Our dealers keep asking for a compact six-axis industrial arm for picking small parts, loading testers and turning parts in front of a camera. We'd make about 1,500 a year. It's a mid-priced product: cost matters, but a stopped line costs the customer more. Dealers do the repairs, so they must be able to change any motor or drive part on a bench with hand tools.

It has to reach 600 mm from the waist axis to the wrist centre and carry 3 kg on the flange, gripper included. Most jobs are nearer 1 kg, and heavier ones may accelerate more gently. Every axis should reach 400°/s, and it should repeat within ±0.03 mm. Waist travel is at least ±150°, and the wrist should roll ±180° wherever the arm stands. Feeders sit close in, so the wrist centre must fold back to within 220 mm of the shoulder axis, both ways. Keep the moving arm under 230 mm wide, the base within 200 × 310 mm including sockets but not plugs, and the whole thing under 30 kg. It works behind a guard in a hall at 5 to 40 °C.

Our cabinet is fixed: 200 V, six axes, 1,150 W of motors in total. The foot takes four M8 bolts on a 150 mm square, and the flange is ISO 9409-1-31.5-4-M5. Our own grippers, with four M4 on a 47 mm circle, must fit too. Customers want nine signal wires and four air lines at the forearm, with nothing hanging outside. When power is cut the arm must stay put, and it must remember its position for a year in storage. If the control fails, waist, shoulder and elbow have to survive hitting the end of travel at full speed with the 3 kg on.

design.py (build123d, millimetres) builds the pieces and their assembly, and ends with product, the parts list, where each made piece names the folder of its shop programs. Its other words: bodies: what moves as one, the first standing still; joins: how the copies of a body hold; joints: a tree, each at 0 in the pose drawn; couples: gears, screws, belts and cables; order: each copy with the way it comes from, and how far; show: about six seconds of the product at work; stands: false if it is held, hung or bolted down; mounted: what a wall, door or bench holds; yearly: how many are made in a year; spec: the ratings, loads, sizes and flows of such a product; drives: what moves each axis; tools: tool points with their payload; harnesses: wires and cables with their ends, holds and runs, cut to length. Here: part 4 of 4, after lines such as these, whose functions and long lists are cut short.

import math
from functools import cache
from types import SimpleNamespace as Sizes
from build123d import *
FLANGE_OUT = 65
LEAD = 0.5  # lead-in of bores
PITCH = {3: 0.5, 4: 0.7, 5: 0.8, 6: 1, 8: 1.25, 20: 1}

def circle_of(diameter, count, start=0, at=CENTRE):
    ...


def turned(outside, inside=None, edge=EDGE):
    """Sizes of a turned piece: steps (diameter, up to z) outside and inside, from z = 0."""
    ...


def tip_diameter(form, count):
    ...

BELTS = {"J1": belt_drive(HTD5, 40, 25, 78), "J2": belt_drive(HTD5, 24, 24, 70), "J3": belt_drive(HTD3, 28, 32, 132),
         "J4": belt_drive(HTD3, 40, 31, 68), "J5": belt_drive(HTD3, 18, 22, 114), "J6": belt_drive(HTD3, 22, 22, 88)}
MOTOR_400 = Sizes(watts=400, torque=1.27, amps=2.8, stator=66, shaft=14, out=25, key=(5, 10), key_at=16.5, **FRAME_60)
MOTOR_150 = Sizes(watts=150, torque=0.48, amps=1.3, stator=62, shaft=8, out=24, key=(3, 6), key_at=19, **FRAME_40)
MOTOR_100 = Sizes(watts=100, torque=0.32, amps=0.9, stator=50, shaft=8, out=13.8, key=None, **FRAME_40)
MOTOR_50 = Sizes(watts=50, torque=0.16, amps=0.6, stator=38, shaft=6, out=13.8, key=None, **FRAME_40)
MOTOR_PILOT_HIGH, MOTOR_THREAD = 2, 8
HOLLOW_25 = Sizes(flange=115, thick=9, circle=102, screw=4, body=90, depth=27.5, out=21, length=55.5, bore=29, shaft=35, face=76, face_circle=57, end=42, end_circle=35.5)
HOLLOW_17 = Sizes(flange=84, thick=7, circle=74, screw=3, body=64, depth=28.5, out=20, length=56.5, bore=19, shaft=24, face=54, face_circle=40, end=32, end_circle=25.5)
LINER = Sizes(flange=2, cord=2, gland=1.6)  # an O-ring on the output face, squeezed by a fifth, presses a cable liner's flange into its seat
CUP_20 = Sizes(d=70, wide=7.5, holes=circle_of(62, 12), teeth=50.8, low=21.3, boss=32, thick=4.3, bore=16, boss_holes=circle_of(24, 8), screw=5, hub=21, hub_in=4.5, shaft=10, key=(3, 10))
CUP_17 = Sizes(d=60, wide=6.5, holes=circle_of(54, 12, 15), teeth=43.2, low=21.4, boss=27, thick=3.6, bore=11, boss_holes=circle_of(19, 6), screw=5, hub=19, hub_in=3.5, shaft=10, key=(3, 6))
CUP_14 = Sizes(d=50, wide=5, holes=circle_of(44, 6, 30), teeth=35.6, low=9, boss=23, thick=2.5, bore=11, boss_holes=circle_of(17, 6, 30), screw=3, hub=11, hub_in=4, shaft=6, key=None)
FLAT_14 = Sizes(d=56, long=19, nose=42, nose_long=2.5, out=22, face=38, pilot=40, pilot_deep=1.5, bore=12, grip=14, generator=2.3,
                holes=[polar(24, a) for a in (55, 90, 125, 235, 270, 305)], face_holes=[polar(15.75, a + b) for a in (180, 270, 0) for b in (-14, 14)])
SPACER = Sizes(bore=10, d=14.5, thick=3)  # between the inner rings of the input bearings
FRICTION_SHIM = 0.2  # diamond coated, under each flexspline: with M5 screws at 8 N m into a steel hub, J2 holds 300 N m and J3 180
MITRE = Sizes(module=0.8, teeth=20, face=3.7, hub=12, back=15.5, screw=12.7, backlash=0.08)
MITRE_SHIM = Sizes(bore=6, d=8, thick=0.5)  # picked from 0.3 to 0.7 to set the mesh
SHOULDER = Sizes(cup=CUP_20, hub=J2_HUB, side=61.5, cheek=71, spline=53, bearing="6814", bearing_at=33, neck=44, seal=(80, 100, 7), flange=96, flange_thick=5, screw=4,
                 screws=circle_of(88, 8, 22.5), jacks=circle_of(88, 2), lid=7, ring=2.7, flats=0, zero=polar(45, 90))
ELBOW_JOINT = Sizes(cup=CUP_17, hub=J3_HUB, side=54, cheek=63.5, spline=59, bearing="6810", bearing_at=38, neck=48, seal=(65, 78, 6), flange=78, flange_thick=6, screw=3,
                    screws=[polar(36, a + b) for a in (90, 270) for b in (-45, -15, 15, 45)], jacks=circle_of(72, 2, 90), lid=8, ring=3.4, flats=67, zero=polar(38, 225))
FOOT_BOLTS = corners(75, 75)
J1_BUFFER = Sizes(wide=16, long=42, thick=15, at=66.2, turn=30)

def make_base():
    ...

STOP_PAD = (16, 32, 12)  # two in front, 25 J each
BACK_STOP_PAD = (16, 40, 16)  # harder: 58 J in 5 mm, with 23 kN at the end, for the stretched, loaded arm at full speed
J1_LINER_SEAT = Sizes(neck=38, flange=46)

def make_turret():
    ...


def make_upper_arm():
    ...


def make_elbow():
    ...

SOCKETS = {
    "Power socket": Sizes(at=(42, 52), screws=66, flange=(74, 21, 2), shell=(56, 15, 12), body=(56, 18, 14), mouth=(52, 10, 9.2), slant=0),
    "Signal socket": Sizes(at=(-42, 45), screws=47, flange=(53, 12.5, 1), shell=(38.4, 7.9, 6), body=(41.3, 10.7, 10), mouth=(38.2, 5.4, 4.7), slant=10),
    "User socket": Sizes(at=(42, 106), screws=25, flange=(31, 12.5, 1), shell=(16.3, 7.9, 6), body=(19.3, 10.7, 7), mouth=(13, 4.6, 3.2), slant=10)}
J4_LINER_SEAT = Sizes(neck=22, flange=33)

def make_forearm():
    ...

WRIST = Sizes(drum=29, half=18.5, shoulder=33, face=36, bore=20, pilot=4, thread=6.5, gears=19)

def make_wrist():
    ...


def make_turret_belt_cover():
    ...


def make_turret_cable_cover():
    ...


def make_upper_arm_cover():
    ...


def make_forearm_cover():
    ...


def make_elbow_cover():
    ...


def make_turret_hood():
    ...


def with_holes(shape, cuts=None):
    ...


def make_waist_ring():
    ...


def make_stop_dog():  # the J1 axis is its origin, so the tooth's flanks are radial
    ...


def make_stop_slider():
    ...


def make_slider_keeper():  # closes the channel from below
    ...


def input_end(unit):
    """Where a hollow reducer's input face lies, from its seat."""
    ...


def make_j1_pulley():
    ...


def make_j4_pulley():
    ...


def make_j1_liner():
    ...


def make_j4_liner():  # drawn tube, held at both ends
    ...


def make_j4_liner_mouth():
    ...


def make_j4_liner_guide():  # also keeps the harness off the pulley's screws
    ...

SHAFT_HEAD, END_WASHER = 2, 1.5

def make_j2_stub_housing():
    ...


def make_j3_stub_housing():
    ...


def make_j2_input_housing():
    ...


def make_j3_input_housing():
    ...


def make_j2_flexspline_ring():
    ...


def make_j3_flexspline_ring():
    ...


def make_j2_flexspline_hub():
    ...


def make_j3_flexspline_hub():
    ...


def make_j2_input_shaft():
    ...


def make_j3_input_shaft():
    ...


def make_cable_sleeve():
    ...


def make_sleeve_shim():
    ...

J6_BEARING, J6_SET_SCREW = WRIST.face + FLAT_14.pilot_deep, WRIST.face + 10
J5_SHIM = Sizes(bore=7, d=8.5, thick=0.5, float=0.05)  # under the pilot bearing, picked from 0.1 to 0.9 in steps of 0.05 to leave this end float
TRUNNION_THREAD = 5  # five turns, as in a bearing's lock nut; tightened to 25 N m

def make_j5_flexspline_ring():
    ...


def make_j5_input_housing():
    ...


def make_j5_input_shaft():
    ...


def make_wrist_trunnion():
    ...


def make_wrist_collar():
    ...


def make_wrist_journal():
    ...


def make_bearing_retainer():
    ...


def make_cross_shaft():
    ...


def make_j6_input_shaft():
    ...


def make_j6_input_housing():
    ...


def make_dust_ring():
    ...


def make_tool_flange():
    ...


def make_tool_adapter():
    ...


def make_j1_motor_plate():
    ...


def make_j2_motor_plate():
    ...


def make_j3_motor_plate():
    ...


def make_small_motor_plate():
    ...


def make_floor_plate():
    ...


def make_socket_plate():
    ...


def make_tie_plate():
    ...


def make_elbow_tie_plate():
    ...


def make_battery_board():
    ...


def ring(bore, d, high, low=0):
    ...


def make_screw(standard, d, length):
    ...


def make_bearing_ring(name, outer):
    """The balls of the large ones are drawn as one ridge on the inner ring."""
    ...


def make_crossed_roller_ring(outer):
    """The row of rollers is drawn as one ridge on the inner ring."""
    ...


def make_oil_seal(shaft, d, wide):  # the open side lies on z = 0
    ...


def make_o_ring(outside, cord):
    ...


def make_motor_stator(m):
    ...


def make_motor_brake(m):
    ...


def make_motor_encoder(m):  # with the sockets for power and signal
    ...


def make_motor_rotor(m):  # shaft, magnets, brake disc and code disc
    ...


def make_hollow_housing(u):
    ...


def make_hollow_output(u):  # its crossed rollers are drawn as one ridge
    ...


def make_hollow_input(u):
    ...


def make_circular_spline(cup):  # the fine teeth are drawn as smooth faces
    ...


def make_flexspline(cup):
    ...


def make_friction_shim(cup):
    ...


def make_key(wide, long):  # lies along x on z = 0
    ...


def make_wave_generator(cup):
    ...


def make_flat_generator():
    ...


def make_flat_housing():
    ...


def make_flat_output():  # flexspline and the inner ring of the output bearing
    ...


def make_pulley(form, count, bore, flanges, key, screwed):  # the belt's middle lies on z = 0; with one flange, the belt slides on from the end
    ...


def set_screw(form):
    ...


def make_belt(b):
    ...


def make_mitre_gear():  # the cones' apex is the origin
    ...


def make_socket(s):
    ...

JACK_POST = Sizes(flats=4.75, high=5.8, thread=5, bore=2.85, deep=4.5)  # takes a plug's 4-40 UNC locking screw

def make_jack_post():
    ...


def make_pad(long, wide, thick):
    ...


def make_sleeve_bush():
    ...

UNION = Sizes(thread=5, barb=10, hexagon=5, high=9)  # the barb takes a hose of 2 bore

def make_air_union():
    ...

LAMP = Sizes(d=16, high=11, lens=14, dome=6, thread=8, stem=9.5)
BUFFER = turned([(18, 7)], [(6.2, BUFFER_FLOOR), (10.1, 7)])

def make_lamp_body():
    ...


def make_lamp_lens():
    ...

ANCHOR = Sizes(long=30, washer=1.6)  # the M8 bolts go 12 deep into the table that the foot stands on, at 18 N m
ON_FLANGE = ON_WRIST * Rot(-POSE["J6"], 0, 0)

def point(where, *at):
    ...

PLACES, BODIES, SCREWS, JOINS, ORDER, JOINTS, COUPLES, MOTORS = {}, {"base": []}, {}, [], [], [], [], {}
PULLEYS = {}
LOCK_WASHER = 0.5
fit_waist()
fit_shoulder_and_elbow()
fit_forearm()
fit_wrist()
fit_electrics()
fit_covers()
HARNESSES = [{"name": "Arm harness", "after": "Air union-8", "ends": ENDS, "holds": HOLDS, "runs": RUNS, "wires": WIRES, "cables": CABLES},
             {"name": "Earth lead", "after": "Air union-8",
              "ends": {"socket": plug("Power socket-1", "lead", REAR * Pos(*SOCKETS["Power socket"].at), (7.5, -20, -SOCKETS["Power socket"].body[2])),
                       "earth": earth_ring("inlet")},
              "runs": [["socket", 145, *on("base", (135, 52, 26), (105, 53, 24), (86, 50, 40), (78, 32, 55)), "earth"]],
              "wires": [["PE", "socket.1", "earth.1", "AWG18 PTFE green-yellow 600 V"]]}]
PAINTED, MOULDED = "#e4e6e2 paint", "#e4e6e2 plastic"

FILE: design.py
MADE = {
    ("aluminium A356", PAINTED): ["Base", "Turret", "Upper arm", "Elbow", "Forearm", "Wrist"],
    ("ABS V0", MOULDED): ["Turret belt cover", "Turret cable cover", "Turret hood", "Upper arm cover", "Elbow cover", "Forearm cover"],
    ("steel C45", "chrome"): ["Waist ring", "Tool flange"],
    ("alloy steel 42CrMo4", "blackened steel"): ["J2 stub housing", "J3 stub housing", "J2 input shaft", "J3 input shaft", "J5 input shaft", "J6 input shaft", "Cross shaft", "Wrist trunnion",
                                                 "J2 flexspline hub", "J3 flexspline hub", "Stop dog", "Stop slider", "Slider keeper"],
    ("alloy steel 42CrMo4", PAINTED): ["Wrist journal"],
    ("steel C45", "blackened steel"): ["J2 flexspline ring", "J3 flexspline ring", "J5 flexspline ring", "Wrist collar"],
    ("aluminium 6061-T6", "aluminium"): ["J1 pulley", "J4 pulley", "J2 input housing", "J3 input housing", "J5 input housing", "J6 input housing", "Cable sleeve"],
    ("aluminium 6061-T6", "black anodised aluminium"): ["Tool adapter"],
    ("acetal (POM)", "white plastic"): ["J1 liner", "J4 liner mouth", "J4 liner guide"],
    ("brass C360", "brass"): ["Dust ring"],
    ("mild steel S235", "zinc steel"): ["J1 motor plate", "J2 motor plate", "J3 motor plate", "Small motor plate", "Floor plate", "Socket plate", "Tie plate", "Elbow tie plate", "Bearing retainer"],
    ("stainless steel 304", "stainless steel"): ["Sleeve shim", "J4 liner"],
    ("FR4", "green plastic"): ["Battery board"],
}
PIECES = {name: {"folder": name.lower().replace(" ", "_"), "material": material, "finish": finish} for (material, finish), names in MADE.items() for name in names}


def thread(d, start, end, male=False):
    return {"male": male, "d": d, "pitch": PITCH[d], "from": list(start), "to": list(end)}


def threads(d, places, top, end):
    return [thread(d, (*place, top), (*place, end)) for place in places]


def bought(name, what, material, finish, grams, **more):
    PIECES[name] = {"bought": what, "material": material, "finish": finish, "grams": grams, **more}


def list_bought():
    for name, (standard, d, length) in SCREWS.items():
        PIECES[name] = {"bought": f"{standard} M{d}x{length}", "finish": "blackened steel" if standard in ("ISO4026", "ISO10642") else "grey steel"}
    for m, masses in ((MOTOR_400, (900, 300, 380, 90)), (MOTOR_150, (390, 110, 130, 40)), (MOTOR_100, (300, 90, 110, 40)), (MOTOR_50, (210, 60, 110, 40))):
        what = f"AC servo motor 200 V {m.watts} W, {m.torque} N m, {m.amps} A, 6000 rpm, frame {m.side}, shaft {m.shaft} x {m.out}, with 24 V spring brake and 17-bit absolute encoder"
        for part, finish, grams in zip(("stator", "rotor", "brake", "encoder"), ("black paint", "bright steel", "grey steel", "black plastic"), masses):
            bought(f"Servo {m.watts} W {part}", what, "PBT" if part == "encoder" else "steel", finish, grams)
        PIECES[f"Servo {m.watts} W stator"]["threads"] = threads(m.screw, circle_of(m.circle, 4, 45), 0, -MOTOR_THREAD)
    # Both hollow units are sealed. Of the 0.41 N m that J4's belt brings, seals and gear take 0.27, which leaves 7 N m at the joint.
    for joint, u, what, masses in (("J1", HOLLOW_25, "25, 50 to 1, 39 N m", (1430, 420, 200)),
                                   ("J4", HOLLOW_17, "17, 50 to 1, 16 N m, closed unit with lip seals on input and output, starting torque 27 Ncm", (680, 200, 120))):
        what = f"strain wave reducer with output pilot, hollow size {what}, bore {u.bore}"
        bought(f"{joint} reducer housing", what, "alloy steel", "grey steel", masses[0])
        bought(f"{joint} reducer output", what, "bearing steel", "bright steel", masses[1], threads=threads(u.screw, circle_of(u.face_circle, 12, 15), u.out, u.out - 2.2 * u.screw))
        bought(f"{joint} reducer input", what, "alloy steel", "bright steel", masses[2], threads=threads(3, circle_of(u.end_circle, 6), input_end(u), input_end(u) + 5))
    for joint, cup, what, masses in (("J2", CUP_20, "high-torque cup component set 20, 80 to 1, 44 N m, keyed bore 10", (130, 56, 84)),
                                     ("J3", CUP_17, "cup component set 17, 80 to 1, 22 N m, keyed bore 10", (75, 30, 45)),
                                     ("J5", CUP_14, "short cup component set 14, 80 to 1, 5.4 N m", (35, 11, 24))):
        what, z = "strain wave reducer, " + what, -cup.hub_in / 2
        bought(f"{joint} friction shim", f"diamond-coated friction shim {cup.boss} x {FRICTION_SHIM}", "steel", "grey steel", round(cup.boss ** 2 / 1300, 1))
        bought(f"{joint} circular spline", what, "cast iron", "grey steel", masses[0])
        bought(f"{joint} flexspline", what, "alloy steel", "bright steel", masses[1])
        bought(f"{joint} wave generator", what, "bearing steel", "bright steel", masses[2], threads=[] if cup.key else [thread(3, (cup.hub / 2, 0, z), (cup.shaft / 2, 0, z))])
    what, z = "strain wave reducer, flat unit 14 with crossed roller output bearing, 50 to 1, 3.7 N m", J6_SET_SCREW - WRIST.face
    bought("J6 reducer housing", what, "alloy steel", "bright steel", 190)
    bought("J6 reducer output", what, "bearing steel", "bright steel", 75, threads=threads(3, FLAT_14.face_holes, FLAT_14.out, FLAT_14.out - 5.5))
    bought("J6 wave generator", what, "bearing steel", "bright steel", 27, threads=[thread(3, (CUP_14.hub / 2, 0, z), (CUP_14.shaft / 2, 0, z))])
    for joint, b in BELTS.items():
        length = b.teeth * b.form.pitch
        bought(f"{joint} belt", f"timing belt {b.form.name}, {b.form.width} wide, endless, {length} long, {b.teeth} teeth", "rubber", "black rubber", round(length * b.form.width * b.form.pitch / 1250), flexible=True)
    for name, (form, count, bore, flanges, key, screwed) in PULLEYS.items():
        root, kind = tip_diameter(form, count) / 2 - form.depth, ("one flange" if flanges == 1 else "two flanges") + ", with keyway" * bool(key)
        bought(name, f"timing pulley {form.name}, {count} teeth, {form.width} mm belt, bore {bore}, without hub, {kind}", "aluminium 6061", "aluminium", round(root ** 2 * form.face / 85),
               threads=[thread(set_screw(form)[0], (root, 0, 0), (bore / 2, 0, 0))] * screwed)
    for wide, long in (MOTOR_400.key, CUP_20.key, CUP_17.key):
        bought(f"Key {wide}x{wide}x{long}", f"parallel key DIN6885 A {wide} x {wide} x {long}, steel C45", "steel", "bright steel", round(wide ** 2 * long / 140, 1))
    for name in ("6000", "686", "684"):  # with seals on both sides
        PIECES[f"Bearing {name} outer ring"], PIECES[f"Bearing {name} inner ring"] = {"bought": f"BEARING {name}"}, {"bought": f"BEARING {name}"}
    for name, what, masses in (("6814", "ball bearing 70 x 90 x 10, C3, 11.9 kN", (80, 54)), ("6810", "sealed ball bearing 50 x 65 x 7, C3, 6.1 kN", (30, 21)),
                               ("6708", "sealed ball bearing 40 x 50 x 6, C3, 2.5 kN", (14, 9)),
                               ("crossed roller", "crossed roller bearing 20 x 36 x 8, sealed on both sides, split outer ring, 3.1 kN", (24, 16))):
        for which, grams in zip(("outer", "inner"), masses):
            bought(f"Bearing {name} {which} ring", what, "bearing steel", "ground steel", grams)
    for joint, j in (("J2", SHOULDER), ("J3", ELBOW_JOINT)):
        bought(f"{joint} oil seal", "rotary shaft seal {} x {} x {}, type A, nbr".format(*j.seal), "rubber NBR", "black rubber", j.seal[0] // 3)
    bought("Mitre gear", "mitre gear, module 0.8, 20 teeth, bore 6, case hardened and lapped", "hardened steel", "bright steel", 7, threads=[thread(3, (MITRE.hub / 2, 0, MITRE.screw), (3, 0, MITRE.screw))])
    bought("Spacer ring", "ground spacer ring 10 x 14.5 x 3", "steel", "bright steel", 2)
    bought("Sleeve bush", "flanged plastic bush 40 x 44 x 20", "acetal (POM)", "white plastic", 9)
    bought("Mitre shim", "shim ring 6 x 8 x 0.5", "steel", "bright steel", 0.1)
    bought("J5 pilot shim", "shim ring 7 x 8.5 x 0.5", "steel", "bright steel", 0.1)
    bought("Stop pad", "urethane block 16 x 32 x 12, 95 Shore A", "polyurethane", "#d8d6cc plastic", 7)
    bought("Back stop pad", "urethane block 16 x 40 x 16, 65 Shore D", "polyurethane", "#d8d6cc plastic", 12)
    bought("J1 buffer", "urethane block 16 x 42 x 15, 75 Shore D", "polyurethane", "#5a4a38 plastic", 12)
    bought("Large washer M4", "large washer 4.3 x 15 x 1.5", "steel", "zinc steel", 1.9)
    bought("Toothed lock washer", "toothed lock washer DIN 6798 A4.3", "spring steel", "zinc steel", 0.1)
    bought("Stop buffer", "urethane stop ring 18 x 7 on a steel washer, 95 Shore A", "polyurethane", "#5a4a38 plastic", 3)
    bought("Power socket", "panel socket, 24 poles and an earth lead, screw-locked, 250 V 9 A", "PBT", "dark grey plastic", 45)
    bought("Signal socket", "panel socket, high-density D-sub, with a 36-way header behind", "steel", "zinc steel", 18)
    bought("User socket", "panel socket, D-sub 9, with a 9-way header behind", "steel", "brass", 8)
    bought("Jack post", "connector jack post, M3 x 5 male, 4-40 UNC female", "steel", "zinc steel", 1, threads=[thread(3, (0, 0, 0), (0, 0, -JACK_POST.thread), True)])
    bought("Air union", "push-in union M6 for 4 mm tube, with a barb for 3 x 2 hose behind", "brass", "brass", 5, threads=[thread(6, (0, 0, 0), (0, 0, -UNION.thread), True)])
    bought("Lamp body", "LED pilot lamp 24 V 0.4 W, amber, M8, with leads", "PA6", "black plastic", 4, threads=[thread(LAMP.thread, (0, 0, 0), (0, 0, -LAMP.stem), True)])
    bought("Lamp lens", PIECES["Lamp body"]["bought"], "PC", "#f07818 plastic", 1)
    for joint, seat_in in (("J1", J1_LINER_SEAT), ("J4", J4_LINER_SEAT)):
        PIECES[f"{joint} liner O-ring"] = {"bought": f"ORING {seat_in.flange - 2 * LINER.cord}x{LINER.cord}"}
    PIECES.update({"Earth screw": {"bought": "ISO7380 M4x8", "finish": "brass"}, "Dowel pin": {"bought": "ISO2338 5x10"}, "Washer M8": {"bought": "ISO7089 M8"}})


list_bought()
PIECES["Wrist trunnion"]["threads"] = [thread(WRIST.bore, (0, 0, 0), (0, 0, TRUNNION_THREAD), True)]
PIECES["Wrist"]["threads"] = [thread(WRIST.bore, (0, WRIST.half - WRIST.pilot, 0), (0, WRIST.half - WRIST.pilot - WRIST.thread, 0))]


def copies(name, piece=None):
    piece = piece or (make_screw(*SCREWS[name]) if name in SCREWS else make_pulley(*PULLEYS[name]))
    return [place * piece for place in PLACES[name]]


if __name__ == "__main__":
    assembly = Compound(children=[
        *copies("Base", make_base()),  # Base
        *copies("Turret", make_turret()),  # Turret
        *copies("Upper arm", make_upper_arm()),  # Upper arm
        *copies("Elbow", make_elbow()),  # Elbow
        *copies("Forearm", make_forearm()),  # Forearm
        *copies("Wrist", make_wrist()),  # Wrist
        *copies("Turret belt cover", make_turret_belt_cover()),  # Turret belt cover
        *copies("Turret cable cover", make_turret_cable_cover()),  # Turret cable cover
        *copies("Turret hood", make_turret_hood()),  # Turret hood
        *copies("Upper arm cover", make_upper_arm_cover()),  # Upper arm cover
        *copies("Elbow cover", make_elbow_cover()),  # Elbow cover
        *copies("Forearm cover", make_forearm_cover()),  # Forearm cover
        *copies("Waist ring", make_waist_ring()),  # Waist ring
        *copies("Tool flange", make_tool_flange()),  # Tool flange
        *copies("J2 stub housing", make_j2_stub_housing()),  # J2 stub housing
        *copies("J3 stub housing", make_j3_stub_housing()),  # J3 stub housing
        *copies("J2 input shaft", make_j2_input_shaft()),  # J2 input shaft
        *copies("J3 input shaft", make_j3_input_shaft()),  # J3 input shaft
        *copies("J5 input shaft", make_j5_input_shaft()),  # J5 input shaft
        *copies("J6 input shaft", make_j6_input_shaft()),  # J6 input shaft
        *copies("Cross shaft", make_cross_shaft()),  # Cross shaft
        *copies("Wrist trunnion", make_wrist_trunnion()),  # Wrist trunnion
        *copies("Wrist journal", make_wrist_journal()),  # Wrist journal
        *copies("J2 flexspline hub", make_j2_flexspline_hub()),  # J2 flexspline hub
        *copies("J3 flexspline hub", make_j3_flexspline_hub()),  # J3 flexspline hub
        *copies("J2 flexspline ring", make_j2_flexspline_ring()),  # J2 flexspline ring
        *copies("J3 flexspline ring", make_j3_flexspline_ring()),  # J3 flexspline ring
        *copies("J5 flexspline ring", make_j5_flexspline_ring()),  # J5 flexspline ring
        *copies("Wrist collar", make_wrist_collar()),  # Wrist collar
        *copies("J1 pulley", make_j1_pulley()),  # J1 pulley
        *copies("J4 pulley", make_j4_pulley()),  # J4 pulley
        *copies("J2 input housing", make_j2_input_housing()),  # J2 input housing
        *copies("J3 input housing", make_j3_input_housing()),  # J3 input housing
        *copies("J5 input housing", make_j5_input_housing()),  # J5 input housing
        *copies("J6 input housing", make_j6_input_housing()),  # J6 input housing
        *copies("Cable sleeve", make_cable_sleeve()),  # Cable sleeve
        *copies("Tool adapter", make_tool_adapter()),  # Tool adapter
        *copies("J1 liner", make_j1_liner()),  # J1 liner
        *copies("J4 liner", make_j4_liner()),  # J4 liner
        *copies("J4 liner mouth", make_j4_liner_mouth()),  # J4 liner mouth
        *copies("J4 liner guide", make_j4_liner_guide()),  # J4 liner guide
        *copies("Stop dog", make_stop_dog()),  # Stop dog
        *copies("Stop slider", make_stop_slider()),  # Stop slider
        *copies("Slider keeper", make_slider_keeper()),  # Slider keeper
        *copies("Dust ring", make_dust_ring()),  # Dust ring
        *copies("J1 motor plate", make_j1_motor_plate()),  # J1 motor plate
        *copies("J2 motor plate", make_j2_motor_plate()),  # J2 motor plate
        *copies("J3 motor plate", make_j3_motor_plate()),  # J3 motor plate
        *copies("Small motor plate", make_small_motor_plate()),  # Small motor plate
        *copies("Floor plate", make_floor_plate()),  # Floor plate
        *copies("Socket plate", make_socket_plate()),  # Socket plate
        *copies("Tie plate", make_tie_plate()),  # Tie plate
        *copies("Elbow tie plate", make_elbow_tie_plate()),  # Elbow tie plate
        *copies("Bearing retainer", make_bearing_retainer()),  # Bearing retainer
        *copies("Sleeve shim", make_sleeve_shim()),  # Sleeve shim
        *copies("Battery board", make_battery_board()),  # Battery board
        *copies("Cap screw M5x18"),  # Cap screw M5x18
        *copies("Countersunk screw M4x12"),  # Countersunk screw M4x12
        *copies("Cap screw M6x10"),  # Cap screw M6x10
        *copies("Cap screw M3x14"),  # Cap screw M3x14
        *copies("Cap screw M4x6"),  # Cap screw M4x6
        *copies("Countersunk screw M5x16"),  # Countersunk screw M5x16
        *copies("Set screw M5x5"),  # Set screw M5x5
        *copies("Cap screw M3x12"),  # Cap screw M3x12
        *copies("Cap screw M4x16"),  # Cap screw M4x16
        *copies("Cap screw M4x10"),  # Cap screw M4x10
        *copies("Set screw M4x6"),  # Set screw M4x6
        *copies("Cap screw M4x12"),  # Cap screw M4x12
        *copies("Button screw M3x6"),  # Button screw M3x6
        *copies("Button screw M3x10"),  # Button screw M3x10
        *copies("Set screw M3x4"),  # Set screw M3x4
        *copies("Button screw M4x8"),  # Button screw M4x8
        *copies("Cap screw M3x20"),  # Cap screw M3x20
        *copies("Button screw M3x8"),  # Button screw M3x8
        *copies("Set screw M3x3"),  # Set screw M3x3
        *copies("Cap screw M3x8"),  # Cap screw M3x8
        *copies("Countersunk screw M5x12"),  # Countersunk screw M5x12
        *copies("Button screw M3x12"),  # Button screw M3x12
        *copies("Button screw M4x10"),  # Button screw M4x10
        *copies("Button screw M4x30"),  # Button screw M4x30
        *copies("Cap screw M8x30"),  # Cap screw M8x30
        *copies("Servo 400 W stator", make_motor_stator(MOTOR_400)),  # Servo 400 W stator
        *copies("Servo 400 W rotor", make_motor_rotor(MOTOR_400)),  # Servo 400 W rotor
        *copies("Servo 400 W brake", make_motor_brake(MOTOR_400)),  # Servo 400 W brake
        *copies("Servo 400 W encoder", make_motor_encoder(MOTOR_400)),  # Servo 400 W encoder
        *copies("Servo 150 W stator", make_motor_stator(MOTOR_150)),  # Servo 150 W stator
        *copies("Servo 150 W rotor", make_motor_rotor(MOTOR_150)),  # Servo 150 W rotor
        *copies("Servo 150 W brake", make_motor_brake(MOTOR_150)),  # Servo 150 W brake
        *copies("Servo 150 W encoder", make_motor_encoder(MOTOR_150)),  # Servo 150 W encoder
        *copies("Servo 100 W stator", make_motor_stator(MOTOR_100)),  # Servo 100 W stator
        *copies("Servo 100 W rotor", make_motor_rotor(MOTOR_100)),  # Servo 100 W rotor
        *copies("Servo 100 W brake", make_motor_brake(MOTOR_100)),  # Servo 100 W brake
        *copies("Servo 100 W encoder", make_motor_encoder(MOTOR_100)),  # Servo 100 W encoder
        *copies("Servo 50 W stator", make_motor_stator(MOTOR_50)),  # Servo 50 W stator
        *copies("Servo 50 W rotor", make_motor_rotor(MOTOR_50)),  # Servo 50 W rotor
        *copies("Servo 50 W brake", make_motor_brake(MOTOR_50)),  # Servo 50 W brake
        *copies("Servo 50 W encoder", make_motor_encoder(MOTOR_50)),  # Servo 50 W encoder
        *copies("J1 reducer housing", make_hollow_housing(HOLLOW_25)),  # J1 reducer housing
        *copies("J1 reducer output", make_hollow_output(HOLLOW_25)),  # J1 reducer output
        *copies("J1 reducer input", make_hollow_input(HOLLOW_25)),  # J1 reducer input
        *copies("J4 reducer housing", make_hollow_housing(HOLLOW_17)),  # J4 reducer housing
        *copies("J4 reducer output", make_hollow_output(HOLLOW_17)),  # J4 reducer output
        *copies("J4 reducer input", make_hollow_input(HOLLOW_17)),  # J4 reducer input
        *copies("J2 friction shim", make_friction_shim(CUP_20)),  # J2 friction shim
        *copies("J2 circular spline", make_circular_spline(CUP_20)),  # J2 circular spline
        *copies("J2 flexspline", make_flexspline(CUP_20)),  # J2 flexspline
        *copies("J2 wave generator", make_wave_generator(CUP_20)),  # J2 wave generator
        *copies("J3 friction shim", make_friction_shim(CUP_17)),  # J3 friction shim
        *copies("J3 circular spline", make_circular_spline(CUP_17)),  # J3 circular spline
        *copies("J3 flexspline", make_flexspline(CUP_17)),  # J3 flexspline
        *copies("J3 wave generator", make_wave_generator(CUP_17)),  # J3 wave generator
        *copies("J5 friction shim", make_friction_shim(CUP_14)),  # J5 friction shim
        *copies("J5 circular spline", make_circular_spline(CUP_14)),  # J5 circular spline
        *copies("J5 flexspline", make_flexspline(CUP_14)),  # J5 flexspline
        *copies("J5 wave generator", make_wave_generator(CUP_14)),  # J5 wave generator
        *copies("J6 reducer housing", make_flat_housing()),  # J6 reducer housing
        *copies("J6 reducer output", make_flat_output()),  # J6 reducer output
        *copies("J6 wave generator", make_flat_generator()),  # J6 wave generator
        *copies("J1 belt", make_belt(BELTS["J1"])),  # J1 belt
        *copies("J2 belt", make_belt(BELTS["J2"])),  # J2 belt
        *copies("J3 belt", make_belt(BELTS["J3"])),  # J3 belt
        *copies("J4 belt", make_belt(BELTS["J4"])),  # J4 belt
        *copies("J5 belt", make_belt(BELTS["J5"])),  # J5 belt
        *copies("J6 belt", make_belt(BELTS["J6"])),  # J6 belt
        *copies("Open pulley 5M 25 teeth bore 14"),  # Open pulley 5M 25 teeth bore 14
        *copies("Open pulley 5M 24 teeth bore 10"),  # Open pulley 5M 24 teeth bore 10
        *copies("Pulley 5M 24 teeth bore 14"),  # Pulley 5M 24 teeth bore 14
        *copies("Open pulley 3M 28 teeth bore 10"),  # Open pulley 3M 28 teeth bore 10
        *copies("Pulley 3M 32 teeth bore 8"),  # Pulley 3M 32 teeth bore 8
        *copies("Pulley 3M 31 teeth bore 8"),  # Pulley 3M 31 teeth bore 8
        *copies("Pulley 3M 22 teeth bore 6"),  # Pulley 3M 22 teeth bore 6
        *copies("Open pulley 3M 22 teeth bore 6"),  # Open pulley 3M 22 teeth bore 6
        *copies("Open pulley 3M 18 teeth bore 6"),  # Open pulley 3M 18 teeth bore 6
        *copies("Key 5x5x10", make_key(*MOTOR_400.key)),  # Key 5x5x10
        *copies("Key 3x3x10", make_key(*CUP_20.key)),  # Key 3x3x10
        *copies("Key 3x3x6", make_key(*CUP_17.key)),  # Key 3x3x6
        *copies("Bearing 6000 outer ring", make_bearing_ring("6000", True)),  # Bearing 6000 outer ring
        *copies("Bearing 6000 inner ring", make_bearing_ring("6000", False)),  # Bearing 6000 inner ring
        *copies("Bearing 686 outer ring", make_bearing_ring("686", True)),  # Bearing 686 outer ring
        *copies("Bearing 686 inner ring", make_bearing_ring("686", False)),  # Bearing 686 inner ring
        *copies("Bearing 684 outer ring", make_bearing_ring("684", True)),  # Bearing 684 outer ring
        *copies("Bearing 684 inner ring", make_bearing_ring("684", False)),  # Bearing 684 inner ring
        *copies("Bearing 6814 outer ring", make_bearing_ring("6814", True)),  # Bearing 6814 outer ring
        *copies("Bearing 6814 inner ring", make_bearing_ring("6814", False)),  # Bearing 6814 inner ring
        *copies("Bearing 6810 outer ring", make_bearing_ring("6810", True)),  # Bearing 6810 outer ring
        *copies("Bearing 6810 inner ring", make_bearing_ring("6810", False)),  # Bearing 6810 inner ring
        *copies("Bearing 6708 outer ring", make_bearing_ring("6708", True)),  # Bearing 6708 outer ring
        *copies("Bearing 6708 inner ring", make_bearing_ring("6708", False)),  # Bearing 6708 inner ring
        *copies("Bearing crossed roller outer ring", make_crossed_roller_ring(True)),  # Bearing crossed roller outer ring
        *copies("Bearing crossed roller inner ring", make_crossed_roller_ring(False)),  # Bearing crossed roller inner ring
        *copies("J2 oil seal", make_oil_seal(*SHOULDER.seal)),  # J2 oil seal
        *copies("J3 oil seal", make_oil_seal(*ELBOW_JOINT.seal)),  # J3 oil seal
        *copies("Mitre gear", make_mitre_gear()),  # Mitre gear
        *copies("Spacer ring", ring(SPACER.bore, SPACER.d, SPACER.thick)),  # Spacer ring
        *copies("Sleeve bush", make_sleeve_bush()),  # Sleeve bush
        *copies("Mitre shim", ring(MITRE_SHIM.bore, MITRE_SHIM.d, MITRE_SHIM.thick)),  # Mitre shim
        *copies("J5 pilot shim", ring(J5_SHIM.bore, J5_SHIM.d, J5_SHIM.thick)),  # J5 pilot shim
        *copies("Stop pad", make_pad(*STOP_PAD)),  # Stop pad
        *copies("Back stop pad", make_pad(*BACK_STOP_PAD)),  # Back stop pad
        *copies("J1 buffer", make_pad(J1_BUFFER.wide, J1_BUFFER.long, J1_BUFFER.thick)),  # J1 buffer
        *copies("Large washer M4", ring(4.3, 15, END_WASHER)),  # Large washer M4
        *copies("Toothed lock washer", ring(4.3, 8, LOCK_WASHER)),  # Toothed lock washer
        *copies("Stop buffer", with_holes(BUFFER)),  # Stop buffer
        *copies("Power socket", make_socket(SOCKETS["Power socket"])),  # Power socket
        *copies("Signal socket", make_socket(SOCKETS["Signal socket"])),  # Signal socket
        *copies("User socket", make_socket(SOCKETS["User socket"])),  # User socket
        *copies("Jack post", make_jack_post()),  # Jack post
        *copies("Air union", make_air_union()),  # Air union
        *copies("Lamp body", make_lamp_body()),  # Lamp body
        *copies("Lamp lens", make_lamp_lens()),  # Lamp lens
        *copies("J1 liner O-ring", make_o_ring(J1_LINER_SEAT.flange, LINER.cord)),  # J1 liner O-ring
        *copies("J4 liner O-ring", make_o_ring(J4_LINER_SEAT.flange, LINER.cord)),  # J4 liner O-ring
        *copies("Earth screw", make_screw("ISO7380", 4, 8)),  # Earth screw
        *copies("Dowel pin", with_holes(turned([(5, 10)], edge=LEAD))),  # Dowel pin
        *copies("Washer M8", ring(8.4, 16, ANCHOR.washer)),  # Washer M8
    ])

# joint: rated and peak torque in N m (the lower of what motor and reducer give), degrees a second
RATINGS = {"J1": (39, 98, 450), "J2": (44, 96, 450), "J3": (22, 43, 514), "J4": (7, 21, 553), "J5": (5.4, 16, 550), "J6": (3.7, 12, 720)}
ANCHOR_BOLTS = [f"Cap screw M8x{ANCHOR.long}-{k + 1}" for k in range(len(FOOT_BOLTS))]

product = {
    "name": "Compact six-axis industrial arm",
    "yearly": 1500,
    "pieces": PIECES,
    "bodies": BODIES,
    "joins": JOINS,
    # The arm works behind a guard. The ranges are the controller's, and the stops of J1 to J3 lie just beyond them.
    # With J3 beyond 25 down or 205 up the forearm lies in the upper arm's fork: there the controller holds J4 at 0 or 180, and lets J3 in only so.
    "joints": JOINTS,
    "couples": COUPLES,  # bending J5 also rolls the mitre gears and turns J6 by a fiftieth, which the controller takes out
    "drives": [{"joint": joint, "by": [MOTORS[joint].stator, MOTORS[joint].rotor], "rated": rated, "peak": peak, "speed": speed, "brake": True, **({"with": "J5"} if joint == "J6" else {})}
               for joint, (rated, peak, speed) in RATINGS.items()],
    "tools": [{"on": "Tool flange-1", "at": point(ON_FLANGE, -FLANGE_OUT, 0, 0), "payload_kg": 3}],
    "harnesses": HARNESSES,
    "order": ORDER,
    "show": [
        {"move": {"J1": 55, "J2": -52, "J3": 27, "J4": 0, "J5": -35, "J6": 0}, "seconds": 1.1},
        {"move": {"J2": -82, "J3": 22, "J5": 0}, "seconds": 0.6},
        {"move": {"J2": -52, "J3": 27, "J5": -35}, "seconds": 0.5},
        {"move": {"J1": 10, "J2": -22, "J3": 37, "J4": 90, "J5": 105, "J6": 180}, "seconds": 1.2},
        {"move": {"J1": -70, "J2": -52, "J3": 27, "J4": 0, "J5": -35, "J6": -180}, "seconds": 1.3},
        {"move": {"J2": -82, "J3": 22, "J5": 0}, "seconds": 0.6},
        {"move": {"J1": 0, "J2": 0, "J3": 0, "J4": 0, "J5": 0, "J6": 0}, "seconds": 1.2}],
    "stands": False,
    "mounted": ["Base-1", *ANCHOR_BOLTS],
    "spec": {"grams": 27000, "volts": 200, "watts": 1150, "mates": [["Tool flange-1", "PCD 31.5"], ["Base-1", "holes 150"]]},
}
